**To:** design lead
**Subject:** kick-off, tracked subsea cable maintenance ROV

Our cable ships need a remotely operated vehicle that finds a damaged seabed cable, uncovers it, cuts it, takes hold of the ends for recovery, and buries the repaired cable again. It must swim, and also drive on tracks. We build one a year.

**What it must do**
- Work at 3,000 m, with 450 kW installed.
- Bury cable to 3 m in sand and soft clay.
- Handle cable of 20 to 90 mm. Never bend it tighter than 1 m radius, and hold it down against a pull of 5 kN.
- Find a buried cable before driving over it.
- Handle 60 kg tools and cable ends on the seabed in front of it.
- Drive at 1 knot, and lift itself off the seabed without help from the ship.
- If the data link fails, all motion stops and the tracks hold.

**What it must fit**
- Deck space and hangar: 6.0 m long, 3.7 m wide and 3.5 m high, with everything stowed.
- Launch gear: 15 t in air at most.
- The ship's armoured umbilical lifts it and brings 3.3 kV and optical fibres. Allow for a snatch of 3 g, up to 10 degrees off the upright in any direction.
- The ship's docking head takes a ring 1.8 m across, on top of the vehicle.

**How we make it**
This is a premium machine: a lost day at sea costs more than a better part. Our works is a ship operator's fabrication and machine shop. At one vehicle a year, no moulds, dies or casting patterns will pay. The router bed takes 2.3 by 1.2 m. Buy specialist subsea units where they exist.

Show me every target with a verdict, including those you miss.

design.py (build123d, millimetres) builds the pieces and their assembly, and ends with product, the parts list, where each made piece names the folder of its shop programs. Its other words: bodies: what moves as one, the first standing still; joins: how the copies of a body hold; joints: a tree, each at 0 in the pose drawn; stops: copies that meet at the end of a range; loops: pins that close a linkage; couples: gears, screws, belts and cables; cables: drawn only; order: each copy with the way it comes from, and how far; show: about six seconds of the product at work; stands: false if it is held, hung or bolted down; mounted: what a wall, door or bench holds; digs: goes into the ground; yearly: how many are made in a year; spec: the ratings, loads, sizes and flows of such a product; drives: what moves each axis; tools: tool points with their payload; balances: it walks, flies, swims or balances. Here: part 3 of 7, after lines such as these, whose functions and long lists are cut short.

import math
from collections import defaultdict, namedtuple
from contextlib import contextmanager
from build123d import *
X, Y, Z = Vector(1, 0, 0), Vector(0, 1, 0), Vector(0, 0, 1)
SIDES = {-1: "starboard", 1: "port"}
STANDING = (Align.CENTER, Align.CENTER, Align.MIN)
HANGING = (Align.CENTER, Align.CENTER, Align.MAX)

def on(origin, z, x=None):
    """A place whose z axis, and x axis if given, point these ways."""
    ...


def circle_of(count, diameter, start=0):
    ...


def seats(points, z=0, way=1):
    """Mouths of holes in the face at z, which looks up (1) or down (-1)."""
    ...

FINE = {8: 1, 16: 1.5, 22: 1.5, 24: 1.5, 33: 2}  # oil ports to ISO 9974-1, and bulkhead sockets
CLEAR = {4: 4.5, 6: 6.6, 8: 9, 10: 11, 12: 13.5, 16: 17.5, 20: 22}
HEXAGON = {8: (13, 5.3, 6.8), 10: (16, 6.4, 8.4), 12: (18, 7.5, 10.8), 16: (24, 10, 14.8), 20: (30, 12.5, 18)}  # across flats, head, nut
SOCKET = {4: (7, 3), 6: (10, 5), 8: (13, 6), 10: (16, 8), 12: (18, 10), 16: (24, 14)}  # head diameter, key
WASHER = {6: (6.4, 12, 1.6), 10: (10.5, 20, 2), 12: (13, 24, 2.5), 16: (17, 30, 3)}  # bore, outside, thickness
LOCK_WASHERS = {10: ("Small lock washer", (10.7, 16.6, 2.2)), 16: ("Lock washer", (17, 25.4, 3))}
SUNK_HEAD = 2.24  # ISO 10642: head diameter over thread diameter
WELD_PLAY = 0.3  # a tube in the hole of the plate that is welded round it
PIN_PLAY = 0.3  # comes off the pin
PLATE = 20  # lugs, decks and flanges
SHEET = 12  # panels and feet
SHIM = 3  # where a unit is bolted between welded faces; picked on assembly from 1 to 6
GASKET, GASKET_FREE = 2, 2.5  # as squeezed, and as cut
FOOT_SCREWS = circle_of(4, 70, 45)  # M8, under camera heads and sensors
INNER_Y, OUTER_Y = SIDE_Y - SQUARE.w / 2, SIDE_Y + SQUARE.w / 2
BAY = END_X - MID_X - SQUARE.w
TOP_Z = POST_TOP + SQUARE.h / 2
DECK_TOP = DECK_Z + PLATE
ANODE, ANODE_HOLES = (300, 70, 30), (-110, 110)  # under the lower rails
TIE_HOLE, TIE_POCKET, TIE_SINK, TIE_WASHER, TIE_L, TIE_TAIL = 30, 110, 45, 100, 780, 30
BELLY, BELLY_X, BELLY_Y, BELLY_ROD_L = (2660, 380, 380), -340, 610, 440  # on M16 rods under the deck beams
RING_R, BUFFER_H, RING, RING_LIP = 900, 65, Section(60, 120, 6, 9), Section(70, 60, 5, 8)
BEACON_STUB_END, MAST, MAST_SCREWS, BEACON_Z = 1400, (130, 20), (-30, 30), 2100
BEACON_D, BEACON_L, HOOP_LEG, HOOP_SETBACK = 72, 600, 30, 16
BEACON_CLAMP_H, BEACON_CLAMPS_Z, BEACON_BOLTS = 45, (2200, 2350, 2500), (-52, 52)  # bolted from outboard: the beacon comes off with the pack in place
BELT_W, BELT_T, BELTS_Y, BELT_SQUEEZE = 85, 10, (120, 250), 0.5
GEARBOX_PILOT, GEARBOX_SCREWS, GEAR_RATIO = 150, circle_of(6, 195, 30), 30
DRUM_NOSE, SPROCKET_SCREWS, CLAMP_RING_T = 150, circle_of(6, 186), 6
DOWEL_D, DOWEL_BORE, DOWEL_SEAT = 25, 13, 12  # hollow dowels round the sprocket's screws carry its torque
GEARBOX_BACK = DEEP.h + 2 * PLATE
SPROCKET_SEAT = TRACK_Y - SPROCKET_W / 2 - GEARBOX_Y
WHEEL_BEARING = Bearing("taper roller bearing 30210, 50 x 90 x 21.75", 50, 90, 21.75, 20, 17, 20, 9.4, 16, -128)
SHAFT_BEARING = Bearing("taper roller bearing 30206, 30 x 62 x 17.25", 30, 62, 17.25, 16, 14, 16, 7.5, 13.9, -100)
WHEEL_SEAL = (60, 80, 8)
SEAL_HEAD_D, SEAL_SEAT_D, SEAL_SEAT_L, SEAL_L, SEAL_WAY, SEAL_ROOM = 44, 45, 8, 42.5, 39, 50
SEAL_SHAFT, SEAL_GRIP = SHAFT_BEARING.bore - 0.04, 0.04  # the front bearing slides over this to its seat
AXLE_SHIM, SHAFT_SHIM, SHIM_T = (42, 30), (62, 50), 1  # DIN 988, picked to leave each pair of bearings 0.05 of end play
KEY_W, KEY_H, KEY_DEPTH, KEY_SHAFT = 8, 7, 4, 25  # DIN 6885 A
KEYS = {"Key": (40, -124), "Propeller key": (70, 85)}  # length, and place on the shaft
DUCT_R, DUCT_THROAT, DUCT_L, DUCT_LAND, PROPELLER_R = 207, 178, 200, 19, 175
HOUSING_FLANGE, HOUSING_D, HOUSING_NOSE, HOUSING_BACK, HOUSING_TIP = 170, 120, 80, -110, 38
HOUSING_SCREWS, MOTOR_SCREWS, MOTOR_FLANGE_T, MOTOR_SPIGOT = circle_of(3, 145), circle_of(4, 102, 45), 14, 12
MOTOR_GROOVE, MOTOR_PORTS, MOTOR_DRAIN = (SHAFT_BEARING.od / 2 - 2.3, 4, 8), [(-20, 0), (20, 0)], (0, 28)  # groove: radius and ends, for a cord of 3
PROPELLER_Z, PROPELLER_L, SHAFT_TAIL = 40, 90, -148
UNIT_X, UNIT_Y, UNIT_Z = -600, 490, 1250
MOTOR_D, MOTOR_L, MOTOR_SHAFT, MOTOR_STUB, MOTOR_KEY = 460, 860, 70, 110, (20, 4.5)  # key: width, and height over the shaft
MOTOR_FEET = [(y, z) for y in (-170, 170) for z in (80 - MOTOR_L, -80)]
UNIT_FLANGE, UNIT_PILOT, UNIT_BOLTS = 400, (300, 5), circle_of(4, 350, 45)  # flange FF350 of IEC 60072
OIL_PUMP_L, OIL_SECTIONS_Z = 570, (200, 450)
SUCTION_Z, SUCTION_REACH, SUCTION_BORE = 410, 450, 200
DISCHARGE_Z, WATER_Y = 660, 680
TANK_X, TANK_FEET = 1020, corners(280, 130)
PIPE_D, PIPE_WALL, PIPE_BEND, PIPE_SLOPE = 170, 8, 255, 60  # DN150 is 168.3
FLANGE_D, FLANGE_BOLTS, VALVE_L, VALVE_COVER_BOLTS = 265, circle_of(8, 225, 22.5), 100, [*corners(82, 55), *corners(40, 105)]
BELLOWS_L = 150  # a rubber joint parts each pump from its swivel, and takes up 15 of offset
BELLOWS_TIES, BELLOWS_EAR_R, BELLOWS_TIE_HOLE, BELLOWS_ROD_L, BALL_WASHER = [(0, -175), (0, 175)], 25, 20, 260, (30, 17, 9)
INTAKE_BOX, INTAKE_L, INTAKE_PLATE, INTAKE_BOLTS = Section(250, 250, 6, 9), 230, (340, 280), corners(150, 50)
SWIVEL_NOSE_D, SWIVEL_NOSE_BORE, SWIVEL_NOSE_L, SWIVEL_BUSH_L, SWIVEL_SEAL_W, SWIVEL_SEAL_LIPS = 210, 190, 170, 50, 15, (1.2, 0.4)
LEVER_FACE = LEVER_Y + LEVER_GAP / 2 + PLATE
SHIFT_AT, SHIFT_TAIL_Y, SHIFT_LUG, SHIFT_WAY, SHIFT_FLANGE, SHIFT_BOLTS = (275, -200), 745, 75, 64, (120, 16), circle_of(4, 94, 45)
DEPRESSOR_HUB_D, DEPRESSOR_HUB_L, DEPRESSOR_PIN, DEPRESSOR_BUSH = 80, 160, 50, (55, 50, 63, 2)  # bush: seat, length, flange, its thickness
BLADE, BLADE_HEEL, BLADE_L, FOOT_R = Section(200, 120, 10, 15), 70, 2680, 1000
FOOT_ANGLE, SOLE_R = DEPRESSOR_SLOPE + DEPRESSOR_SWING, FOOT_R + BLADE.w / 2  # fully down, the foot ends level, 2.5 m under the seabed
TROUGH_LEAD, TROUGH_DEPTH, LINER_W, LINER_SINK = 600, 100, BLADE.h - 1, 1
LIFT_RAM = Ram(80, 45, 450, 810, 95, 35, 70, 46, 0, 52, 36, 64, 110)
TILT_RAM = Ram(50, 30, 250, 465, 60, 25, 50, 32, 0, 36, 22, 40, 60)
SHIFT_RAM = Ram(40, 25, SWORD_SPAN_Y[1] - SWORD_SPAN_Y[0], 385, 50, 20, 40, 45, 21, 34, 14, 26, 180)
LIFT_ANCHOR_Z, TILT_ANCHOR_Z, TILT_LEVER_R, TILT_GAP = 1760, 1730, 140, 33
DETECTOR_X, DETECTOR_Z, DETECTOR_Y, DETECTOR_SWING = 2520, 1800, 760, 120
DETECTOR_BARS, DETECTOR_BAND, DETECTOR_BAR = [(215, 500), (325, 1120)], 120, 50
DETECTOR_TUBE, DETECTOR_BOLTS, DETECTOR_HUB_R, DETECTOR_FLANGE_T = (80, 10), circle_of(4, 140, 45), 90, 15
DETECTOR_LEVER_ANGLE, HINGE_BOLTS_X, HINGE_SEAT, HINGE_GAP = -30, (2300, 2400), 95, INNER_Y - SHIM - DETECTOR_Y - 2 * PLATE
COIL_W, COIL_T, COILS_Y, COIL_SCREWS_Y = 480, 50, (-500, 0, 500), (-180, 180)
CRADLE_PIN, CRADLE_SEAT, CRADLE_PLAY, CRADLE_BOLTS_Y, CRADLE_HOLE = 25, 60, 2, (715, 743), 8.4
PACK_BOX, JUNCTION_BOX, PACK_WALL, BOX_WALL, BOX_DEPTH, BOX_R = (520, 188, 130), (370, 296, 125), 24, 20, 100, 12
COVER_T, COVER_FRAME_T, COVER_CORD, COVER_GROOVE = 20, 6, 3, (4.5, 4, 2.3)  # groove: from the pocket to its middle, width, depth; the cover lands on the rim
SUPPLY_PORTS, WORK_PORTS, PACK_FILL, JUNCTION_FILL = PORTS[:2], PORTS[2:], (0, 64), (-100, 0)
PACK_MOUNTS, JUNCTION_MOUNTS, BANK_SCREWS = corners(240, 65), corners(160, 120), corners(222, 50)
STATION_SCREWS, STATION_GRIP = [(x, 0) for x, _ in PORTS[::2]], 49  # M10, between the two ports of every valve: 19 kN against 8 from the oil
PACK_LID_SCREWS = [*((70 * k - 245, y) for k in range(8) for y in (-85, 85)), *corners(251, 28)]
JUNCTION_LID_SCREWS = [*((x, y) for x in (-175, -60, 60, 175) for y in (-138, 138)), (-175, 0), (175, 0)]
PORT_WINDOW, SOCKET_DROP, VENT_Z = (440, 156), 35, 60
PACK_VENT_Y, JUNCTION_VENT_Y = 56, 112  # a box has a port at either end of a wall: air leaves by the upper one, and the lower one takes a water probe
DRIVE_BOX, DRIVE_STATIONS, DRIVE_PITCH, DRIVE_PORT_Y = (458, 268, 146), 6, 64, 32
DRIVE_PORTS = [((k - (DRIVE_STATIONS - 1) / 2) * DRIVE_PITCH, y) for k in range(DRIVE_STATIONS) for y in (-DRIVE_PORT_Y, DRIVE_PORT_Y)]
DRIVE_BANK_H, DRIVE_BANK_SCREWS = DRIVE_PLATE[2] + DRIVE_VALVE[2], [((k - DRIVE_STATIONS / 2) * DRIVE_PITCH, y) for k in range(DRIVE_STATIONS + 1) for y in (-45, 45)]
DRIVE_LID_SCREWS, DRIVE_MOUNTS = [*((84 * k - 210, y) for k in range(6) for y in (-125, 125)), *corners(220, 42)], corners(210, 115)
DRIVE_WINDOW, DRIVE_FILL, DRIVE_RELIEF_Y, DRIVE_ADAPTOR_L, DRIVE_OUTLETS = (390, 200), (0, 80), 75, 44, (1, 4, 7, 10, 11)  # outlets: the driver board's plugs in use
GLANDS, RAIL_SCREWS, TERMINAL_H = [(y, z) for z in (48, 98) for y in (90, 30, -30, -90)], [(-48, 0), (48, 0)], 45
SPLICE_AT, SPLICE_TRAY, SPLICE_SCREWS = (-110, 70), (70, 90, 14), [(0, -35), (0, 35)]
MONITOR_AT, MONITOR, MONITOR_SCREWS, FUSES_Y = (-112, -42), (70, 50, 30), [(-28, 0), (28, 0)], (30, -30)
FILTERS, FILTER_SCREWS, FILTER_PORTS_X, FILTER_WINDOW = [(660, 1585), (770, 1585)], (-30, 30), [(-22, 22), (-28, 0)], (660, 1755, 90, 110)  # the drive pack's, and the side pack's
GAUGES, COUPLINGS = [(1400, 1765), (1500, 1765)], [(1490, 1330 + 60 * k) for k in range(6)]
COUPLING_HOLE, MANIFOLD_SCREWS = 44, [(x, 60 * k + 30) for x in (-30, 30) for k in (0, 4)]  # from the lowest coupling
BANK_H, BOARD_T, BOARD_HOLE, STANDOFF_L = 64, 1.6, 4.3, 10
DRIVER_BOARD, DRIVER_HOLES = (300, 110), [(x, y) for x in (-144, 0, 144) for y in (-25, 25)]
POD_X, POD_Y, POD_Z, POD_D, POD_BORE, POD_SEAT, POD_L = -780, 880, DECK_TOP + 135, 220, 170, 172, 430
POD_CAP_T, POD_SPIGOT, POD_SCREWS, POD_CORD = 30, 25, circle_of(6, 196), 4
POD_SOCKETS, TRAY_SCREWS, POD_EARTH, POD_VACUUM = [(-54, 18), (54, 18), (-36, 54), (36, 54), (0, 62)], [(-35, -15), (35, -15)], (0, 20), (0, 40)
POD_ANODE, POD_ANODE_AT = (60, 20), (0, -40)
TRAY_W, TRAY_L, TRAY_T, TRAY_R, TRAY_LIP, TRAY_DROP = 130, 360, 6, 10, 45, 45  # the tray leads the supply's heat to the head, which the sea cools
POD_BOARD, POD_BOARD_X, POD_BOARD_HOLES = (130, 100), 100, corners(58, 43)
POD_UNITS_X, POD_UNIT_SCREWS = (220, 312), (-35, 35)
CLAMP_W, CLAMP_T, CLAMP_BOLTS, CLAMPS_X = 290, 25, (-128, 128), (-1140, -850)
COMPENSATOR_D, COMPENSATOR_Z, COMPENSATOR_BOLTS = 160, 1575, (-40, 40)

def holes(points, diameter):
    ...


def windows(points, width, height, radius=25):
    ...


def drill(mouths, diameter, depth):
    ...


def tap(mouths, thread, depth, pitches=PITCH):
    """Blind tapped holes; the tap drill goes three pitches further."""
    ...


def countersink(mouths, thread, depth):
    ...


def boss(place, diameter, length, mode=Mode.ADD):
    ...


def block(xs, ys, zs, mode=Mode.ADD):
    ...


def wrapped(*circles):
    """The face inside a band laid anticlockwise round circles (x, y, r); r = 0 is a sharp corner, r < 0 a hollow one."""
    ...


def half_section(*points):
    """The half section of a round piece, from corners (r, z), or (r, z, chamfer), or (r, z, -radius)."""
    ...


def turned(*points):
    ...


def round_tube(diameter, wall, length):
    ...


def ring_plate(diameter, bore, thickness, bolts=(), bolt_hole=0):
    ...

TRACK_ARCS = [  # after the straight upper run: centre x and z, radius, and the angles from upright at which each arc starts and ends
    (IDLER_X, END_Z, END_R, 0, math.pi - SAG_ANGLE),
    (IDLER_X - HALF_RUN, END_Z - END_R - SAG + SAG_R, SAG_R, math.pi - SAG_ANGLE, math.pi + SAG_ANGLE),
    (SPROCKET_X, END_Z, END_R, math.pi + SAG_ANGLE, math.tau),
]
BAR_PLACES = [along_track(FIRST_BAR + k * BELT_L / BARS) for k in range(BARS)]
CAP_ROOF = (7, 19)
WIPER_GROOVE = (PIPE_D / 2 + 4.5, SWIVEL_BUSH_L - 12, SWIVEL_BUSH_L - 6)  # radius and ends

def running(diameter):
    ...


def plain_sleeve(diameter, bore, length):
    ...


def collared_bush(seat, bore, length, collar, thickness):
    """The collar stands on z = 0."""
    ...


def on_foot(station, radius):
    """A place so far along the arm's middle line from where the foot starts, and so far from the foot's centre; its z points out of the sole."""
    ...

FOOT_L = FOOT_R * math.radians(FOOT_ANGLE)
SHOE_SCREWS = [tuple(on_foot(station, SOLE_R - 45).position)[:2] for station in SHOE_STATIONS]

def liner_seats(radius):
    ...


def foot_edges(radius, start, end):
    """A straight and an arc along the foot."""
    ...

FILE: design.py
def make_depressor_liner():
    """The cable slides on it; its screws' heads lie below that face."""
    inner, outer = (foot_edges(radius, -TROUGH_LEAD, FOOT_L) for radius in (SOLE_R, SOLE_R + SHEET))
    mouths, sink = liner_seats(SOLE_R + SHEET), SUNK_HEAD * 4 + LINER_SINK
    with BuildPart() as part:
        with BuildSketch():
            add(Face(Wire([*outer, Edge.make_line(outer[1] @ 1, inner[1] @ 1), *inner, Edge.make_line(inner[0] @ 0, outer[0] @ 0)])))
        extrude(amount=LINER_W / 2, both=True)
        drill(mouths, CLEAR[8], SHEET + 1)
        with Locations(*(mouth * Pos(0, 0, 1) for mouth in mouths)):
            Cone(4, sink + 1, sink - 3, rotation=(0, 0, 45), align=HANGING, mode=Mode.SUBTRACT)
    return part.part


def make_depressor_hub():
    return plain_sleeve(DEPRESSOR_HUB_D - WELD_PLAY, DEPRESSOR_BUSH[0], DEPRESSOR_HUB_L)


def shoe(screws):
    """One of the trough's two flanks; it rises from the sole by a ramp, and falls away at the foot's end."""
    back, rim = foot_edges(FOOT_R - 40, -TROUGH_LEAD, FOOT_L), foot_edges(SOLE_R + SHEET + TROUGH_DEPTH, -TROUGH_LEAD / 2, FOOT_L - 150)
    nose, tail = on_foot(-TROUGH_LEAD, SOLE_R + SHEET).position, on_foot(FOOT_L, SOLE_R + 2 * SHEET).position
    with BuildPart() as part:
        with BuildSketch():
            add(Face(Wire([*back, *(Edge.make_line(*ends) for ends in ((back[1] @ 1, tail), (tail, rim[1] @ 1), (rim[0] @ 0, nose), (nose, back[0] @ 0))), *rim])))
        extrude(amount=SHEET, dir=Z)
        countersink(screws, 10, SHEET)
    return part.part


def make_starboard_shoe():
    return shoe(seats(SHOE_SCREWS, SHEET))


def make_port_shoe():
    return shoe(seats(SHOE_SCREWS, 0, -1))




def make_hinge_plate():
    rail = TOP_Z - DETECTOR_Z
    with BuildPart() as part:
        with BuildSketch():
            add(wrapped((0, 0, 72), *((x - DETECTOR_X, rail, 35) for x in HINGE_BOLTS_X[::-1])))
            Circle(HINGE_SEAT / 2, mode=Mode.SUBTRACT)
            holes([(x - DETECTOR_X, rail) for x in HINGE_BOLTS_X], 20)
        extrude(amount=PLATE)
    return part.part


def make_hinge_bush():
    return collared_bush(HINGE_SEAT, running(DETECTOR_TUBE[0]), PLATE, 108, HINGE_GAP - 1)


def make_detector_tube():
    return round_tube(*DETECTOR_TUBE, 2 * INNER_Y + 20)


def make_detector_flange():
    return ring_plate(2 * DETECTOR_HUB_R, DETECTOR_TUBE[0] + WELD_PLAY, DETECTOR_FLANGE_T, DETECTOR_BOLTS, 10)


def make_tilt_lever():
    with BuildPart() as part:
        with BuildSketch():
            add(wrapped((0, 0, 58), (TILT_LEVER_R, 0, 28)))
            Circle((DETECTOR_TUBE[0] + WELD_PLAY) / 2, mode=Mode.SUBTRACT)
            holes([(TILT_LEVER_R, 0)], TILT_RAM.pin)
        extrude(amount=PLATE)
    return part.part


def make_detector_side():
    """A bowed lattice girder from the hinge to the top bar; the port one carries the actuator that turns that bar."""
    bow = Edge.make_three_point_arc((0, 0), *DETECTOR_BARS)
    with BuildPart() as part:
        with BuildSketch():
            SlotArc(bow, DETECTOR_BAND)
            Circle(DETECTOR_HUB_R)
            for k in range(16):
                place, way = (150 + 64 * k) / bow.length, 1 if k % 2 else -1
                if (bow @ place - Vector(DETECTOR_BARS[1])).length > 90:
                    across = (bow % place).rotate(Axis.Z, 90 * way)
                    with Locations(bow @ place - across * 11):
                        RegularPolygon(46, 3, rotation=math.degrees(math.atan2(across.Y, across.X)), mode=Mode.SUBTRACT)
            Circle((DETECTOR_TUBE[0] + WELD_PLAY) / 2, mode=Mode.SUBTRACT)
            holes(DETECTOR_BOLTS, CLEAR[10])
            holes(DETECTOR_BARS[1:], CRADLE_PIN)
        extrude(amount=PLATE)
        countersink([Pos(*DETECTOR_BARS[1]) * seat for seat in seats(FOOT_SCREWS, PLATE)], 8, PLATE)
    return part.part


def make_detector_bar():
    half = DETECTOR_Y - CRADLE_PLAY
    with BuildPart() as part:
        Box(DETECTOR_BAR, DETECTOR_BAR, 2 * half)
        drill([Location((0, 0, half)), on((0, 0, -half), -Z)], CRADLE_PIN, CRADLE_SEAT)
        drill([on((0, DETECTOR_BAR / 2, side * y), Y) for side in SIDES for y in CRADLE_BOLTS_Y], CRADLE_HOLE, DETECTOR_BAR)
        drill([on((DETECTOR_BAR / 2, 0, coil + y), X) for coil in COILS_Y for y in COIL_SCREWS_Y], CLEAR[10], DETECTOR_BAR)
    return part.part


CRADLE_REACH = PLATE + CRADLE_PLAY + CRADLE_SEAT - 2  # of a pin, from the girder's outer face


def cradle_holes():
    drill([on((CRADLE_PIN / 2, 0, y - DETECTOR_Y - PLATE), X) for y in CRADLE_BOLTS_Y], CRADLE_HOLE, CRADLE_PIN)


def make_cradle_pin():
    """The girder's outer face lies at z = 0."""
    r = (CRADLE_PIN - PIN_PLAY) / 2
    with BuildPart() as part:
        turned((0, -CRADLE_REACH), (r, -CRADLE_REACH, 1), (r, 0.5), (19, 0.5), (19, 6, 1), (0, 6))
        cradle_holes()
    return part.part


# Valve packs, junction boxes and pods: a box lies on its back at z = 0

PACK_FLOOR, JUNCTION_FLOOR = PACK_BOX[2] - BOX_DEPTH, JUNCTION_BOX[2] - BOX_DEPTH
PACK_SOCKET, DRIVE_SOCKET = (on((length / 2, 0, height - SOCKET_DROP), X) for length, _, height in (PACK_BOX, DRIVE_BOX))
PACK_VENTS = [on((PACK_BOX[0] / 2, way * PACK_VENT_Y, VENT_Z), X) for way in (-1, 1)]
DRIVE_VENTS = [on((DRIVE_BOX[0] / 2, DRIVE_RELIEF_Y, VENT_Z), X), on((-DRIVE_BOX[0] / 2, 0, VENT_Z), -X)]  # it stands on end
JUNCTION_VENTS = [on((-JUNCTION_BOX[0] / 2, way * JUNCTION_VENT_Y, VENT_Z), -X) for way in (-1, 1)]
GLAND_SEATS = [on((JUNCTION_BOX[0] / 2, y, z), X) for y, z in GLANDS]
EARTH_SEATS = [Location((-100, -80, JUNCTION_FLOOR)), on((-JUNCTION_BOX[0] / 2, 0, 40), -X)]  # inside and outside


def oil_ports(points, thread, bore, floor):
    tap(seats(points, 0, -1), thread, 19, FINE)
    drill(seats(points, 0, -1), bore, floor)


def oil_box(size, wall, floor, lid_screws, mounts):
    with BuildPart() as part:
        Box(*size, align=STANDING)
        with BuildSketch(Plane.XY.offset(size[2])):
            RectangleRounded(size[0] - 2 * wall, size[1] - 2 * wall, BOX_R)
        extrude(amount=floor - size[2], mode=Mode.SUBTRACT)
        tap(seats(lid_screws, size[2]), 6, 16)
        tap(seats(mounts, 0, -1), 10, 16)
    return part.part


def pack_rim(size, out):
    """Length, width and corner radius of a line so far outside a housing's pocket."""
    return size[0] - 2 * (PACK_WALL - out), size[1] - 2 * (PACK_WALL - out), BOX_R + out


def grooved_box(size, lid_screws, mounts):
    middle, width, depth = COVER_GROOVE
    with BuildPart() as part:
        add(oil_box(size, PACK_WALL, PACK_FLOOR, lid_screws, mounts))
        with BuildSketch(Plane.XY.offset(size[2])):
            RectangleRounded(*pack_rim(size, middle + width / 2))
            RectangleRounded(*pack_rim(size, middle - width / 2), mode=Mode.SUBTRACT)
        extrude(amount=-depth, mode=Mode.SUBTRACT)
    return part.part


def make_valve_housing():
    with BuildPart() as part:
        add(grooved_box(PACK_BOX, PACK_LID_SCREWS, PACK_MOUNTS))
        oil_ports(SUPPLY_PORTS, 24, 16.5, PACK_FLOOR)
        oil_ports([*WORK_PORTS, PACK_FILL], 16, 10.5, PACK_FLOOR)
        tap(seats(BANK_SCREWS, PACK_FLOOR), 8, 18)
        tap(seats(STATION_SCREWS, PACK_FLOOR), 10, 19)
        drill([PACK_SOCKET], 16, PACK_WALL)
        drill(PACK_VENTS, 16, PACK_WALL + 3)
    return part.part


def make_drive_housing():
    with BuildPart() as part:
        add(grooved_box(DRIVE_BOX, DRIVE_LID_SCREWS, DRIVE_MOUNTS))
        oil_ports(DRIVE_PORTS[:2], 33, 23, PACK_FLOOR)
        oil_ports(DRIVE_PORTS[2:], 22, 13, PACK_FLOOR)
        oil_ports([DRIVE_FILL], 16, 10.5, PACK_FLOOR)
        tap(seats(DRIVE_BANK_SCREWS, PACK_FLOOR), 10, 21)
        drill([DRIVE_SOCKET, *DRIVE_VENTS], 16, PACK_WALL)
    return part.part


def make_junction_box():
    with BuildPart() as part:
        add(oil_box(JUNCTION_BOX, BOX_WALL, JUNCTION_FLOOR, JUNCTION_LID_SCREWS, JUNCTION_MOUNTS))
        for (x, y), points in (((0, 0), RAIL_SCREWS), (SPLICE_AT, SPLICE_SCREWS), (MONITOR_AT, MONITOR_SCREWS)):
            tap(seats([(x + dx, y + dy) for dx, dy in points], JUNCTION_FLOOR), 6, 13)
        drill(GLAND_SEATS, 24, BOX_WALL)
        drill(JUNCTION_VENTS, 16, BOX_WALL + 2)
        oil_ports([JUNCTION_FILL], 16, 10.5, JUNCTION_FLOOR)
        tap(EARTH_SEATS, 8, 12)
    return part.part


def box_lid(size, screws, thickness, frame=0):
    """frame: the width of the rim that is left, if it is open in the middle."""
    with BuildPart() as part:
        with BuildSketch():
            RectangleRounded(size[0], size[1], 4)
            if frame:
                windows([(0, 0)], size[0] - 2 * frame, size[1] - 2 * frame, BOX_R)
            holes(screws, CLEAR[6])
        extrude(amount=thickness)
    return part.part


def make_valve_cover():
    return box_lid(PACK_BOX, PACK_LID_SCREWS, COVER_T)


def make_cover_frame():
    return box_lid(PACK_BOX, PACK_LID_SCREWS, COVER_FRAME_T, frame=PACK_WALL)


def make_drive_lid():
    return box_lid(DRIVE_BOX, DRIVE_LID_SCREWS, SHEET)


def make_junction_lid():
    return box_lid(JUNCTION_BOX, JUNCTION_LID_SCREWS, SHEET)


def make_junction_gasket():
    return box_lid(JUNCTION_BOX, JUNCTION_LID_SCREWS, GASKET_FREE, frame=BOX_WALL)


def bare_board(size, screws):
    with BuildPart() as part:
        with BuildSketch():
            Rectangle(*size)
            holes(screws, BOARD_HOLE)
        extrude(amount=BOARD_T)
    return part.part


def make_driver_board():
    return bare_board(DRIVER_BOARD, DRIVER_HOLES)


def make_pod_board():
    return bare_board(POD_BOARD, POD_BOARD_HOLES)


POD_GROOVE = (POD_SEAT / 2 - 3.1, -14.8, -10)  # radius and ends, for a cord of 4

def make_pod_tube():
    outer, bore, seat, depth = POD_D / 2, POD_BORE / 2, POD_SEAT / 2, POD_SPIGOT + 3
    with BuildPart() as part:
        turned((seat, 0, 1), (outer, 0, 1), (outer, POD_L, 1), (seat, POD_L, 1), (seat, POD_L - depth), (bore, POD_L - depth), (bore, depth), (seat, depth))
        tap([*seats(POD_SCREWS, 0, -1), *seats(POD_SCREWS, POD_L)], 8, 18)
    return part.part


def pod_end(ports):
    """It bears on the tube at z = 0."""
    outer, spigot = POD_D / 2 - 1, POD_SEAT / 2 - 0.05
    groove, low, high = POD_GROOVE
    with BuildPart() as part:
        turned((0, -POD_SPIGOT), (spigot, -POD_SPIGOT, 1), (spigot, low), (groove, low), (groove, high), (spigot, high), (spigot, 0), (outer, 0, 0.5), (outer, POD_CAP_T, 2), (0, POD_CAP_T))
        drill(seats(POD_SCREWS, POD_CAP_T), CLEAR[8], POD_CAP_T)
        tap(seats([POD_ANODE_AT], POD_CAP_T), 8, 18)
        tap(seats(ports, POD_CAP_T), 16, 20, FINE)
        drill(seats(ports, POD_CAP_T), 10, POD_CAP_T + POD_SPIGOT)
    return part.part


def make_pod_cap():
    """A vacuum drawn through its port proves the seals before a dive."""
    return pod_end([POD_VACUUM])


def make_pod_head():
    with BuildPart() as part:
        add(pod_end(POD_SOCKETS))
        tap(seats([POD_EARTH], -POD_SPIGOT, -1), 8, 12)
        tap(seats(TRAY_SCREWS, -POD_SPIGOT, -1), 6, 14)
    return part.part


def make_pod_tray():
    """Its lip lies on the pod's head at x = 0."""
    outer = TRAY_R + TRAY_T
    with BuildPart() as part:
        with BuildSketch(Plane.XZ):
            add(wrapped((TRAY_L, 0, 0), (TRAY_L, TRAY_T, 0), (outer, outer, -TRAY_R), (TRAY_T, TRAY_LIP, 0), (0, TRAY_LIP, 0), (outer, outer, outer)))
        extrude(amount=TRAY_W / 2, both=True)
        drill([on((TRAY_T, x, TRAY_DROP + y), X) for x, y in TRAY_SCREWS], CLEAR[6], TRAY_T)
        drill(seats([(POD_BOARD_X + x, y) for x, y in POD_BOARD_HOLES], TRAY_T), 4, TRAY_T)
        drill(seats([(x, y) for x in POD_UNITS_X for y in POD_UNIT_SCREWS], TRAY_T), CLEAR[4], TRAY_T)
    return part.part


def half_clamp(width, height, bore, bolts, thread):
    """The axis of what it holds is at the origin, and the halves stay 2 apart."""
    with BuildPart() as part:
        with BuildSketch():
            with Locations((0, 1)):
                Rectangle(width, height - 1, align=(Align.CENTER, Align.MIN))
            Circle(bore / 2, mode=Mode.SUBTRACT)
        extrude(amount=CLAMP_T)
        drill([on((x, height, CLAMP_T / 2), Y) for x in bolts], CLEAR[thread], height)
    return part.part


def make_pod_clamp():
    return half_clamp(CLAMP_W, POD_Z - DECK_TOP, POD_D, CLAMP_BOLTS, 12)


def make_beacon_clamp():
    return half_clamp(MAST[0], BEACON_CLAMP_H, BEACON_D, BEACON_BOLTS, 10)


# Standard parts


def hexagon(across_flats, height, z=0):
    with BuildPart() as part:
        with BuildSketch(Plane.XY.offset(z)):
            RegularPolygon(across_flats / 2, 6, major_radius=False)
        extrude(amount=height)
    return part.part


def make_bolt(thread, length):
    """ISO 4017"""
    with BuildPart() as part:
        add(hexagon(*HEXAGON[thread][:2]))
        Cylinder(thread / 2, length, align=HANGING)
    return part.part


def make_cap_screw(thread, length):
    """ISO 4762"""
    head, key = SOCKET[thread]
    with BuildPart() as part:
        Cylinder(head / 2, thread, align=STANDING)
        Cylinder(thread / 2, length, align=HANGING)
        add(hexagon(key, thread, 0.45 * thread), mode=Mode.SUBTRACT)
    return part.part


def make_sunk_screw(thread, length):
    """ISO 10642"""
    head = SUNK_HEAD * thread / 2
    with BuildPart() as part:
        turned((0, -length), (thread / 2, -length), (thread / 2, thread / 2 - head), (head, 0), (0, 0))
        add(hexagon(0.6 * thread, thread, -0.44 * thread), mode=Mode.SUBTRACT)
    return part.part


def make_washer(thread):
    """ISO 7089"""
    bore, outside, thickness = WASHER[thread]
    return ring_plate(outside, bore, thickness)


def make_nut(thread):
    """ISO 4032"""
    with BuildPart() as part:
        add(hexagon(HEXAGON[thread][0], HEXAGON[thread][2]))
        Cylinder(thread / 2, HEXAGON[thread][2], align=STANDING, mode=Mode.SUBTRACT)
    return part.part


def make_lock_nut(thread):
    """ISO 7040"""
    across_flats, _, height = HEXAGON[thread]
    with BuildPart() as part:
        add(make_nut(thread))
        turned((thread / 2, height), (0.47 * across_flats, height), (0.4 * across_flats, height + 0.3 * thread), (thread / 2, height + 0.3 * thread))
    return part.part


def make_set_screw(thread, length):
    """ISO 4026"""
    with BuildPart() as part:
        Cylinder(thread / 2, length, align=HANGING)
        add(hexagon(thread / 2, thread, -0.75 * thread), mode=Mode.SUBTRACT)
    return part.part


def wedge_washer(thread):
    bore, outside, thickness = LOCK_WASHERS[thread][1]
    return ring_plate(outside, bore, thickness)


def make_small_lock_washer():
    return wedge_washer(10)


def make_lock_washer():
    return wedge_washer(16)


def make_axle_shim():
    return ring_plate(*AXLE_SHIM, SHIM_T)


def make_shaft_shim():
    return ring_plate(*SHAFT_SHIM, SHIM_T)


def make_tie_rod():
    with BuildPart() as part:
        Cylinder(10, TIE_L, align=HANGING)
    return part.part


def make_bellows_rod():
    with BuildPart() as part:
        Cylinder(8, BELLOWS_ROD_L, align=HANGING)
    return part.part


def make_belly_rod():
    with BuildPart() as part:
        Cylinder(8, BELLY_ROD_L, align=HANGING)
    return part.part


def make_spherical_washer():
    """DIN 6319: a washer of form C in its seat of form D."""
    return ring_plate(*BALL_WASHER)


def make_standoff():
    with BuildPart() as part:
        add(hexagon(7, STANDOFF_L))
        Cylinder(2, 6, align=HANGING)
        drill([Location((0, 0, STANDOFF_L))], 4, 8)
    return part.part


def parallel_key(name):
    with BuildPart() as part:
        with BuildSketch():
            SlotOverall(KEYS[name][0], KEY_W)
        extrude(amount=KEY_H)
    return part.part


def make_key():
    return parallel_key("Key")


def make_propeller_key():
    return parallel_key("Propeller key")


def o_ring(bore, cord):
    with BuildPart() as part:
        Torus((bore + cord) / 2, cord / 2)
    return part.part


def make_cap_o_ring():
    return o_ring(85, 3)


def make_motor_o_ring():
    return o_ring(57, 3)


def make_pod_o_ring():
    return o_ring(165, POD_CORD)


def rim_o_ring(size):
    """As it lies in its groove."""
    length, width, radius = pack_rim(size, COVER_GROOVE[0])
    with BuildPart() as part:
        with BuildSketch(Plane.YZ), Locations((width / 2, 0)):
            Circle(COVER_CORD / 2)
        sweep(path=wrapped(*((x * (length / 2 - radius), y * (width / 2 - radius), radius) for x, y in ((1, 1), (-1, 1), (-1, -1), (1, -1)))).outer_wire())
    return part.part


def make_cover_o_ring():
    return rim_o_ring(PACK_BOX)


def make_drive_o_ring():
    return rim_o_ring(DRIVE_BOX)


def bearing_cup(bearing):
    """The outer ring's back lies on z = 0."""
    slope = math.tan(math.radians(bearing.angle))
    with BuildPart() as part:
        turned((-bearing.apex * slope, 0), (bearing.od / 2, 0, -1), (bearing.od / 2, bearing.cup), ((bearing.cup - bearing.apex) * slope, bearing.cup))
    return part.part


def bearing_cone(bearing):
    """The inner ring with its rollers; its back lies at the bearing's width."""
    low, length = bearing.width - 0.85 * bearing.cone, 0.6 * bearing.cone
    race = (low - bearing.apex) * math.tan(math.radians(bearing.angle)) - 0.05
    inner, rise = race - bearing.roller + 0.3, length * math.tan(math.radians(bearing.angle))
    with BuildPart() as part:
        turned((bearing.bore / 2, bearing.width - bearing.cone), (inner + 1, bearing.width - bearing.cone), (inner + 1, low), (inner + rise + 1, low + length),
               (inner + rise + 3.5, low + length), (inner + rise + 3.5, bearing.width), (bearing.bore / 2, bearing.width, -1))
        with PolarLocations(0, bearing.rollers), Locations(Pos(race, 0, low) * Rot(0, bearing.angle, 0) * Pos(-bearing.roller / 2, 0, 0)):
            Cylinder(bearing.roller / 2, length, align=STANDING)
    return part.part


def make_wheel_bearing_outer_ring():
    return bearing_cup(WHEEL_BEARING)


def make_wheel_bearing_inner_ring():
    return bearing_cone(WHEEL_BEARING)


def make_shaft_bearing_outer_ring():
    return bearing_cup(SHAFT_BEARING)


def make_shaft_bearing_inner_ring():
    return bearing_cone(SHAFT_BEARING)


def lip_seal(shaft, seat, width):
    """Its sea side lies on z = 0."""
    r, outer = shaft / 2, seat / 2
    with BuildPart() as part:
        turned((r + 1.5, 0), (outer, 0, 0.5), (outer, width, 0.5), (outer - 2.5, width), (outer - 2.5, 2), (r + 3, 2), (r + 3, width - 0.5), (r + 1.5, width - 0.5), (r, width - 2), (r + 1.5, 2))
    return part.part


def make_wheel_seal():
    return lip_seal(*WHEEL_SEAL)


def make_shaft_seal():
    """The half that turns: bellows, spring and face ring. z is 0 at the back of the seat."""
    bore, outer, back, face = (SEAL_SHAFT - SEAL_GRIP) / 2, SEAL_HEAD_D / 2, -SEAL_L, -SEAL_SEAT_L
    with BuildPart() as part:
        turned((bore, back), (outer - 3, back), (outer - 3, back + 3), (outer, back + 3), (outer, face - 3, 0.5), (outer - 2.5, face - 3), (outer - 2.5, face),
               (bore + 1.5, face), (bore + 1.5, back + 12), (bore, back + 12))
    return part.part


def make_seal_seat():
    """A carbide ring in a rubber cup."""
    with BuildPart() as part:
        turned((SEAL_SHAFT / 2 + 1, -SEAL_SEAT_L), (SEAL_SEAT_D / 2, -SEAL_SEAT_L), (SEAL_SEAT_D / 2, 0, 1), (SEAL_SHAFT / 2 + 1, 0))
    return part.part


def make_swivel_seal():
    """A U-cup with its back on z = 0; its lips are drawn free, as far as they press."""
    r, outer, width, (inward, outward) = PIPE_D / 2, SWIVEL_NOSE_BORE / 2, SWIVEL_SEAL_W, SWIVEL_SEAL_LIPS
    with BuildPart() as part:
        turned((r + 0.5, 0), (outer, 0, 0.5), (outer, 6), (outer + outward, width), (outer - 3, width), (outer - 4, 6), (r + 4.5, 6), (r + 2.5, width), (r, width), (r - inward, width - 1.5), (r + 0.5, 6))
    return part.part


def make_swivel_wiper():
    """z is that of the bush."""
    r, (groove, low, high) = PIPE_D / 2, WIPER_GROOVE
    with BuildPart() as part:
        turned((r + 1.5, low), (groove, low), (groove, high), (r, high), (r + 1.5, (low + high) / 2))
    return part.part


def make_depressor_bush():
    seat, length, collar, thickness = DEPRESSOR_BUSH
    with BuildPart() as part:
        turned((DEPRESSOR_PIN / 2, thickness - length), (seat / 2, thickness - length, 0.5), (seat / 2, 0), (collar / 2, 0), (collar / 2, thickness), (DEPRESSOR_PIN / 2, thickness))
    return part.part


def make_track_belt():
    """Drawn in the vehicle's x and z, as it hangs; it is punched for a screw at every crossbar."""
    with BuildPart() as part:
        with BuildSketch(Plane.XZ):
            for offset, mode in ((BELT_T / 2, Mode.ADD), (-BELT_T / 2, Mode.SUBTRACT)):
                arcs = [[(x + (r + offset) * math.sin(t), z + (r + offset) * math.cos(t)) for t in (start, (start + end) / 2, end)] for x, z, r, start, end in TRACK_ARCS]
                add(Face(Wire([Edge.make_line(arcs[-1][-1], arcs[0][0]), *(Edge.make_three_point_arc(*arc) for arc in arcs)])), mode=mode)
        extrude(amount=BELT_W / 2, both=True)
        drill([bar * Pos(0, 0, BELT_T) for bar in BAR_PLACES], CLEAR[8], 2 * BELT_T)
    return part.part


def make_ring_buffer():
    outer, inner = RING_R - 2, RING_R - RING.w + 2
    with BuildPart() as part:
        turned((inner, 0, -18), (outer, 0, -18), (outer, BUFFER_H), (inner, BUFFER_H))
    return part.part


def make_anode():
    with BuildPart() as part:
        with BuildSketch():
            RectangleRounded(*ANODE[:2], 20)
        extrude(amount=ANODE[2])
        chamfer(part.edges().group_by(Axis.Z)[-1], 8)
        drill(seats([(x, 0) for x in ANODE_HOLES], ANODE[2]), CLEAR[10], ANODE[2])
    return part.part


def make_pod_anode():
    with BuildPart() as part:
        turned((CLEAR[8] / 2, 0), (POD_ANODE[0] / 2, 0), (POD_ANODE[0] / 2, POD_ANODE[1], 6), (CLEAR[8] / 2, POD_ANODE[1]))
    return part.part


# Bought drives


def keyed_bore(start, length):
    boss(Location((0, 0, start)), KEY_SHAFT, length, Mode.SUBTRACT)
    block((0, KEY_SHAFT / 2 + 3.3), (-KEY_W / 2, KEY_W / 2), (start, start + length), Mode.SUBTRACT)


def make_piston_motor_case():
    """Its flange bears at z = 0. The oil of its case fills what it is bolted to, and leaves by the drain between the two ports."""
    spigot, (groove, low, high) = SHAFT_BEARING.od / 2 - 0.05, MOTOR_GROOVE
    with BuildPart() as part:
        turned((0, -165), (43, -165, 6), (43, -MOTOR_FLANGE_T), (HOUSING_D / 2, -MOTOR_FLANGE_T, 1), (HOUSING_D / 2, 0), (spigot, 0), (spigot, low), (groove, low), (groove, high), (spigot, high),
               (spigot, MOTOR_SPIGOT, 0.5), (25, MOTOR_SPIGOT), (25, -30), (36, -30), (36, -110), (12, -110), (12, -132), (0, -132))
        for (x, y), across_flats in ((MOTOR_PORTS[0], 24), (MOTOR_PORTS[1], 24), (MOTOR_DRAIN, 14)):
            add(hexagon(across_flats, 16, -181).moved(Location((x, y, 0))))
        drill(seats(MOTOR_SCREWS), CLEAR[8], MOTOR_FLANGE_T)
    return part.part


def make_piston_motor_rotor():
    with BuildPart() as part:
        turned((0, -130), (11.95, -130), (11.95, -109.9), (35.5, -109.9), (35.5, -30.1), (24.95, -30.1), (24.95, 8), (0, 8))
        keyed_bore(-40, 48)
        drill(seats(circle_of(7, 50), -109.9, -1), 16, 55)
    return part.part


def make_propeller():
    """Four Kaplan blades, their pitch about equal to the diameter."""
    with BuildPart() as blade:
        for radius, chord, thickness, angle in ((25, 62, 10, 55), (100, 125, 6, 30), (PROPELLER_R + 5, 175, 4, 19)):
            with BuildSketch(Plane.YZ.offset(radius)), Locations((0, PROPELLER_L / 2)):
                RectangleRounded(chord, thickness, 1.5, rotation=angle)
        loft()
        Cylinder(PROPELLER_R, 3 * PROPELLER_L, mode=Mode.INTERSECT)
    with BuildPart() as part:
        turned((0, 0), (42, 0, 2), (42, PROPELLER_L - 14), (26, PROPELLER_L), (0, PROPELLER_L))
        with PolarLocations(0, 4, start_angle=45):
            add(blade.part)
        keyed_bore(0, PROPELLER_L)
    return part.part


def make_gearbox_spindle():
    """Its flange bears on the drive plate at z = 0."""
    pilot = GEARBOX_PILOT / 2 - 0.15
    with BuildPart() as part:
        turned((SHAFT_BEARING.od / 2, -GEARBOX_BACK), (pilot, -GEARBOX_BACK, 1), (pilot, 0), (112, 0), (112, 25, 2), (55, 25), (55, 90), (65, 90), (65, 150),
               (15.1, 150), (15.1, MOTOR_SPIGOT + 1 - GEARBOX_BACK), (SHAFT_BEARING.od / 2, MOTOR_SPIGOT + 1 - GEARBOX_BACK))
        drill(seats(GEARBOX_SCREWS, 0, -1), 12, 25)
        drill(seats(MOTOR_SCREWS, -GEARBOX_BACK, -1), 8, 20)
    return part.part


def make_gearbox_drum():
    nose = DRUM_NOSE / 2 - 0.1
    with BuildPart() as part:
        turned((55.05, 28), (82, 28, 3), (82, SPROCKET_SEAT - 36), (110, SPROCKET_SEAT - 36, 2), (110, SPROCKET_SEAT), (nose, SPROCKET_SEAT), (nose, 255, 8), (0, 255),
               (0, 200.6), (20.5, 200.6), (20.5, 150.1), (65.05, 150.1), (65.05, 89.9), (55.05, 89.9))
        drill(seats(SPROCKET_SCREWS, SPROCKET_SEAT), DOWEL_D, DOWEL_SEAT)
        drill(seats(SPROCKET_SCREWS, SPROCKET_SEAT), 12, 36)
    return part.part


def make_gearbox_sun():
    tail, step = -GEARBOX_BACK - 35, 10 - GEARBOX_BACK
    with BuildPart() as part:
        turned((0, tail), (KEY_SHAFT / 2 - 0.02, tail, 1), (KEY_SHAFT / 2 - 0.02, step), (15.05, step), (15.05, 150.1), (20, 150.1), (20, 200.5), (0, 200.5))
        block((0, KEY_SHAFT / 2 + 3), (0.02 - KEY_W / 2, KEY_W / 2 - 0.02), (tail + 2, tail + 2 + KEYS["Key"][0]))
    return part.part


def ram_end(ram, x, way):
    """An eye, or a fork if the ram has a slot."""
    with BuildPart() as part:
        with BuildSketch(Plane.XZ), Locations((x, 0)):
            Circle(ram.eye / 2)
            with Locations((way * ram.neck / 2, 0)):
                Rectangle(ram.neck, 0.8 * ram.eye)
            Circle(ram.pin / 2, mode=Mode.SUBTRACT)
        extrude(amount=ram.width / 2, both=True)
        if ram.slot:
            with Locations((x, 0, 0)):
                Box(2 * ram.neck - 16, ram.slot, ram.eye, mode=Mode.SUBTRACT)
    return part.part


def ram_ports(ram):
    return ram.neck + ram.base + 4, ram.closed - ram.neck - 12 - ram.port


def ram_barrel(ram):
    """The rear pin lies along y at the origin, the rod points to +x and the ports to +z."""
    floor, front = ram.neck + ram.base, ram.closed - ram.neck - 12
    with BuildPart() as part:
        boss(on((ram.neck, 0, 0), X), ram.tube, front - ram.neck)
        for x in ram_ports(ram):
            boss(Location((x, 0, 0)), ram.bore / 2.5, ram.tube / 2 + 8)
        boss(on((floor, 0, 0), X), ram.bore, ram.stroke + ram.piston, Mode.SUBTRACT)
        boss(on((floor, 0, 0), X), ram.rod + 0.1, front - floor, Mode.SUBTRACT)
        if not ram.slot:
            add(ram_end(ram, 0, 1))
    return part.part


def ram_rod(ram):
    floor = ram.neck + ram.base
    with BuildPart() as part:
        boss(on((floor, 0, 0), X), ram.bore - 0.1, ram.piston)
        boss(on((floor, 0, 0), X), ram.rod, ram.closed - ram.neck - floor)
        add(ram_end(ram, ram.closed, -1))
    return part.part


def make_lift_ram_barrel():
    return ram_barrel(LIFT_RAM)


def make_lift_ram_rod():
    return ram_rod(LIFT_RAM)


def make_tilt_ram_barrel():
    return ram_barrel(TILT_RAM)


def make_tilt_ram_rod():
    return ram_rod(TILT_RAM)


SHIFT_SEAT = on((SHIFT_TAIL_Y - LEVER_FACE, 0, 0), -X, Z)  # its flange bears on the outer lever


def make_shift_ram_barrel():
    with BuildPart() as part:
        add(ram_barrel(SHIFT_RAM))
        add(ring_plate(SHIFT_FLANGE[0], SHIFT_RAM.tube - 1, SHIFT_FLANGE[1], SHIFT_BOLTS, CLEAR[10]).moved(SHIFT_SEAT))
    return part.part


def make_shift_ram_rod():
    return ram_rod(SHIFT_RAM)


MOTOR_FOOT_SEATS = [on((DECK_TOP - UNIT_Z, y, z), -X) for y, z in MOTOR_FEET]


def make_motor_stator():
    """x points up."""
    r, shaft, pilot, tail = MOTOR_D / 2, MOTOR_SHAFT / 2, UNIT_PILOT[0] / 2 - 0.02, -MOTOR_L
    with BuildPart() as part:
        turned((0, tail), (r - 40, tail, 15), (r - 40, tail + 60), (r, tail + 60, 5), (r, tail + 100), (r - 12, tail + 100), (r - 12, -100), (r, -100), (r, -60, 5), (UNIT_FLANGE / 2, -60), (UNIT_FLANGE / 2, 0, 2),
               (pilot, 0), (pilot, UNIT_PILOT[1], 1), (shaft + 0.05, UNIT_PILOT[1]), (shaft + 0.05, -140), (126, -140), (126, tail + 140), (shaft + 0.05, tail + 140), (shaft + 0.05, tail + 50), (0, tail + 50))
        for z in {z for _, z in MOTOR_FEET}:
            block((DECK_TOP - UNIT_Z, -150), (-205, 205), (z - 45, z + 45))
        block((r - 30, r + 90), (-90, 90), (-420, -200))  # terminal box
        drill(MOTOR_FOOT_SEATS, 20, 40)
        drill(seats(UNIT_BOLTS), 16, 35)
    return part.part


def shaft_end(play, mode):
    """The motor's shaft end with its key, or a socket for them."""
    with BuildPart() as end:
        Cylinder(MOTOR_SHAFT / 2 + play, MOTOR_STUB + 20 * play, align=STANDING)
        half = (MOTOR_KEY[0] + play) / 2
        block((0, MOTOR_SHAFT / 2 + MOTOR_KEY[1] + 8 * play), (-half, half), (0 if play else 15, MOTOR_STUB - 5 * (not play)))
    add(end.part, mode=mode)


def pilot_recess():
    boss(Location(), UNIT_PILOT[0], UNIT_PILOT[1] + 1, Mode.SUBTRACT)


def make_motor_rotor():
    shaft, tail = MOTOR_SHAFT / 2, -MOTOR_L
    with BuildPart() as part:
        turned((0, tail + 60), (shaft, tail + 60), (shaft, tail + 140.1), (124, tail + 140.1), (124, -140.1), (shaft, -140.1), (shaft, 0), (0, 0))
        shaft_end(0, Mode.ADD)
    return part.part


DISCHARGE_Y = WATER_Y - UNIT_Y
SUCTION_SEATS = [on((y, SUCTION_REACH, SUCTION_Z + x), Y) for x, y in INTAKE_BOLTS]
DISCHARGE_SEATS = seats([(x, DISCHARGE_Y + y) for x, y in FLANGE_BOLTS], DISCHARGE_Z)


def make_jet_pump_casing():
    """y points outboard: water comes in at the side, passes the impeller's eye and leaves the volute forward."""
    with BuildPart() as part:
        turned((0, 0), (UNIT_FLANGE / 2, 0), (UNIT_FLANGE / 2, 25, 2), (110, 25, -20), (110, 280, -20), (200, 280, -40), (200, 505), (272, 505, -25), (272, 605, -25), (0, 605))
        boss(on((0, 0, SUCTION_Z), Y), SUCTION_BORE + 24, SUCTION_REACH)
        boss(on((0, SUCTION_REACH - 25, SUCTION_Z), Y), 350, 25)
        boss(Location((0, DISCHARGE_Y, 590)), 180, DISCHARGE_Z - 590)
        boss(Location((0, DISCHARGE_Y, DISCHARGE_Z - 30)), FLANGE_D, 30)
        revolve(half_section((0, 0), (50.05, 0), (50.05, 130), (65, 130), (65, 200), (50.05, 200), (50.05, 300), (185, 300), (185, 500), (110, 500), (110, 520), (255, 520), (255, 590), (0, 590)), Axis.Z, mode=Mode.SUBTRACT)
        boss(on((0, 100, SUCTION_Z), Y), SUCTION_BORE - 20, SUCTION_REACH, Mode.SUBTRACT)
        drill([Location((0, DISCHARGE_Y, DISCHARGE_Z))], PIPE_D - 2 * PIPE_WALL, 90)
        pilot_recess()
        drill(seats(UNIT_BOLTS, 25), CLEAR[16], 25)
        drill(SUCTION_SEATS, 12, 25)
        drill(DISCHARGE_SEATS, 16, 30)
    return part.part


def make_jet_pump_impeller():
    with BuildPart() as part:
        turned((0, 10), (50, 10), (50, 130.1), (64, 130.1), (64, 199.9), (50, 199.9), (50, 300), (35, 320), (35, 572), (185, 572), (185, 584), (0, 584))
        with PolarLocations(115, 6), Locations(Location((0, 0, 524), (0, 0, 50))):
            Box(130, 8, 50, align=STANDING)
        shaft_end(0.05, Mode.SUBTRACT)
    return part.part


def make_oil_pump_case():
    """Two variable piston pumps in tandem; x points up."""
    with BuildPart() as part:
        turned((50.05, 0), (UNIT_FLANGE / 2, 0), (UNIT_FLANGE / 2, 25, 2), (115, 25, -10), (115, 300, 10), (90, 300), (90, 330), (115, 330, 10), (115, OIL_PUMP_L, 10), (0, OIL_PUMP_L),
               (0, 510), (90, 510), (90, 380), (30.5, 380), (30.5, 260), (90, 260), (90, 130), (50.05, 130))
        for z in OIL_SECTIONS_Z:
            block((100, 175), (-45, 45), (z - 80, z + 80))  # pressure and power controllers
        pilot_recess()
        drill(seats(UNIT_BOLTS, 25), CLEAR[16], 25)
    return part.part


def make_oil_pump_rotor():
    with BuildPart() as part:
        turned((0, 10), (50, 10), (50, 130.1), (88, 130.1), (88, 259.9), (30, 259.9), (30, 380.1), (88, 380.1), (88, 509.9), (0, 509.9))
        shaft_end(0.05, Mode.SUBTRACT)
    return part.part


def make_water_valve():
    """A wafer valve that stands open; its actuator looks along +x."""
    bore = PIPE_D - 2 * PIPE_WALL
    with BuildPart() as part:
        add(ring_plate(FLANGE_D, bore, VALVE_L, FLANGE_BOLTS, CLEAR[16]))
        with Locations((0, 0, VALVE_L / 2)):
            Box(bore + 10, 12, VALVE_L - 10)
        boss(on((FLANGE_D / 2 - 10, 0, VALVE_L / 2), X), 70, 80)
        with Locations(on((200, 0, VALVE_L / 2), X, Z)):
            Box(200, 250, 110, align=STANDING)
        fillet(part.edges().filter_by(Axis.X).group_by(SortBy.LENGTH)[-2], 50)
        boss(on((310, 0, VALVE_L / 2), X), 170, 40)
        fillet(part.edges().group_by(Axis.X)[-1], 30)
        with BuildSketch(Plane(origin=(310, 0, VALVE_L / 2), x_dir=Z, z_dir=X)), Locations(*VALVE_COVER_BOLTS):
            RegularPolygon(HEXAGON[10][0] / 2, 6, major_radius=False)
        extrude(amount=HEXAGON[10][1])
    return part.part


BELLOWS_SEATS = [*seats(FLANGE_BOLTS, 0, -1), *seats(FLANGE_BOLTS, BELLOWS_L)]


def make_bellows():
    bore, rim, neck, middle = PIPE_D / 2 - PIPE_WALL, FLANGE_D / 2, PIPE_D / 2 + 4, BELLOWS_L / 2
    with BuildPart() as part:
        turned((bore, 0), (rim, 0), (rim, PLATE), (neck, PLATE), (neck, 35), (neck + 32, middle, -30), (neck, BELLOWS_L - 35), (neck, BELLOWS_L - PLATE), (rim, BELLOWS_L - PLATE), (rim, BELLOWS_L),
               (bore, BELLOWS_L), (bore, BELLOWS_L - 39), (bore + 29, middle, -20), (bore, 39))
        drill(BELLOWS_SEATS, 16, PLATE)
    return part.part


RESERVOIR_GAUGE = Location((0, 0, 440))


def make_reservoir():
    with BuildPart() as part:
        boss(on((-360, 0, 220), X), 360, 720)
        fillet(part.edges().filter_by(GeomType.CIRCLE), 70)
        for x in {x for x, _ in TANK_FEET}:
            block((x - 30, x + 30), (-160, 160), (0, 150))
        boss(RESERVOIR_GAUGE * Pos(0, 0, -60), 90, 60)
        drill([RESERVOIR_GAUGE], 16, 20)
        drill(seats(TANK_FEET, 0, -1), 16, 30)
    return part.part


def make_transformer():
    with BuildPart() as part:
        with BuildSketch():
            RectangleRounded(640, 320, 25)
        extrude(amount=400)
        block((-335, 335), (-175, 175), (400, 420))
        for k in range(7):
            block((-246 + 80 * k, -234 + 80 * k), (-175, 175), (40, 400))
        drill(seats(TANK_FEET, 0, -1), 16, 30)
    return part.part


COMPENSATOR_SEATS = [on((x, 0, way * (BAY / 2 - SHIM)), Z * way) for way in (-1, 1) for x in COMPENSATOR_BOLTS]
COMPENSATOR_GAUGE = on((0, COMPENSATOR_D / 2 + 6, 0), Y)  # it looks inboard


def make_compensator():
    r, half = COMPENSATOR_D / 2, BAY / 2 - SHIM
    with BuildPart() as part:
        turned((0, -half), (60, -half), (60, 25 - half), (r + 4, 25 - half, 4), (r + 4, 70 - half), (r, 70 - half), (r, half - 70), (r + 4, half - 70), (r + 4, half - 25, 4), (60, half - 25), (60, half), (0, half))
        boss(COMPENSATOR_GAUGE * Pos(0, 0, -12), 36, 12)
        drill([COMPENSATOR_GAUGE], 16, 20)
        drill(COMPENSATOR_SEATS, 20, 32)
    return part.part


FILTER_SEATS, FILTER_TAP = seats([(x, 0) for x in FILTER_SCREWS], 0, -1), Location((0, 0, 105))


def make_oil_filter():
    """Its head lies on the panel at z = 0, and its bowl hangs toward -y."""
    with BuildPart() as part:
        boss(on((0, -35, 55), -Y), 84, 240)
        fillet(part.edges().group_by(Axis.Y)[0], 30)
        block((-48, 48), (-35, 35), (0, 105))
        drill(FILTER_SEATS, 10, 18)
        drill([FILTER_TAP], 16, 20)
    return part.part


def studded(diameter, height, thread, stud, edge):
    """A can that is screwed into a plate by its own stud."""
    with BuildPart() as part:
        turned((0, -stud), (thread / 2, -stud), (thread / 2, 0), (diameter / 2, 0), (diameter / 2, height, edge), (0, height))
    return part.part


def make_gauge():
    with BuildPart() as part:
        add(studded(88, 45, 12, SHEET, 3))
        drill([Location((0, 0, 45))], 74, 4)
    return part.part


def make_low_gauge():
    return make_gauge()


def make_hub_compensator():
    """It is the hub's filler plug too. Depth and cold take 8 cm3 of its stroke."""
    return studded(54, 24, 16, CAP_ROOF[1] - CAP_ROOF[0], 4)


def screw_plug(head, thread, stud):
    with BuildPart() as part:
        add(studded(head, 5, thread, stud, 1))
        add(hexagon(thread / 2, 8, -3), mode=Mode.SUBTRACT)
    return part.part


def make_port_plug():
    return screw_plug(22, 16, 16)


def make_bleed_plug():
    return screw_plug(12, 8, 10)


def make_gland_plug():
    return screw_plug(30, 24, 16)


FOOT_SEATS = seats(FOOT_SCREWS, 0, -1)


def footed(diameter, height, edge):
    """A can on a foot with four tapped holes."""
    with BuildPart() as part:
        turned((0, 0), (diameter / 2, 0), (diameter / 2, height, edge), (0, height))
        Cylinder(45, 20, align=STANDING)
        drill(FOOT_SEATS, 8, 18)
    return part.part


def make_gyro():
    return footed(180, 240, 12)


def make_depth_sensor():
    return footed(70, 180, 8)


def make_sonar():
    return footed(110, 220, -45)


def make_altimeter():
    return footed(60, 110, 4)


def fitting(thread, stud, across_flats, nose, length, bore):
    with BuildPart() as part:
        add(hexagon(across_flats, 8))
        Cylinder(thread / 2, stud, align=HANGING)
        turned((0, 0), (nose / 2, 0), (nose / 2, length, 1.5), (0, length))
        if bore:
            drill([Location((0, 0, length))], bore, length + stud)
    return part.part


def make_hose_adaptor():
    return fitting(16, 16, 22, 18, 34, 10)


def make_supply_adaptor():
    return fitting(24, 16, 32, 27, 34, 16)


def make_motor_adaptor():
    return fitting(22, 14, 27, 22, DRIVE_ADAPTOR_L, 13)


def make_main_adaptor():
    return fitting(33, 18, 41, 36, DRIVE_ADAPTOR_L, 23)


SENSOR_L = 45


def make_water_probe():
    """Its electrodes stand in the oil at the box's lowest corner, where water gathers."""
    with BuildPart() as part:
        add(fitting(16, 16, 24, 22, SENSOR_L, 0))
        Cylinder(4, 26, align=HANGING)
    return part.part


def make_level_sensor():
    return fitting(16, 16, 27, 26, SENSOR_L, 0)


def make_oil_transducer():
    return fitting(16, 16, 24, 22, SENSOR_L, 0)


def make_earth_stud():
    return fitting(8, 10, 13, 8, 24, 0)


MANIFOLD_T, MANIFOLD_SEATS = 40, seats([(0, z - COUPLINGS[0][1]) for _, z in COUPLINGS], 0, -1)
MANIFOLD_RELIEF = on((0, -30, MANIFOLD_T / 2), -Y)


def make_fill_manifold():
    """It is screwed behind the panel at z = 0; the couplings pass clear through the panel and seal on this face."""
    with BuildPart() as part:
        block((-40, 40), (-30, MANIFOLD_SEATS[-1].position.Y + 30), (0, MANIFOLD_T))
        drill([*MANIFOLD_SEATS, MANIFOLD_RELIEF], 16, 20)
        drill(seats(MANIFOLD_SCREWS, 0, -1), 8, 16)
    return part.part


def make_fill_coupling():
    return fitting(16, 16, 27, 24, 62, 0)


def make_relief_valve():
    return fitting(16, 16, 24, 22, 35, 0)


def make_bulkhead_socket():
    return fitting(16, 16, 22, 20, 45, 0)


def make_penetrator():
    return fitting(24, 18, 32, 30, 40, 0)


def make_fibre_socket():
    return fitting(16, 16, 22, 18, 45, 0)


def make_fibre_penetrator():
    return fitting(24, 18, 32, 22, 40, 0)


def make_signal_penetrator():
    return make_fibre_penetrator()


def make_splice_tray():
    with BuildPart() as part:
        with BuildSketch():
            RectangleRounded(*SPLICE_TRAY[:2], 10)
            holes(SPLICE_SCREWS, CLEAR[6])
        extrude(amount=SPLICE_TRAY[2])
    return part.part
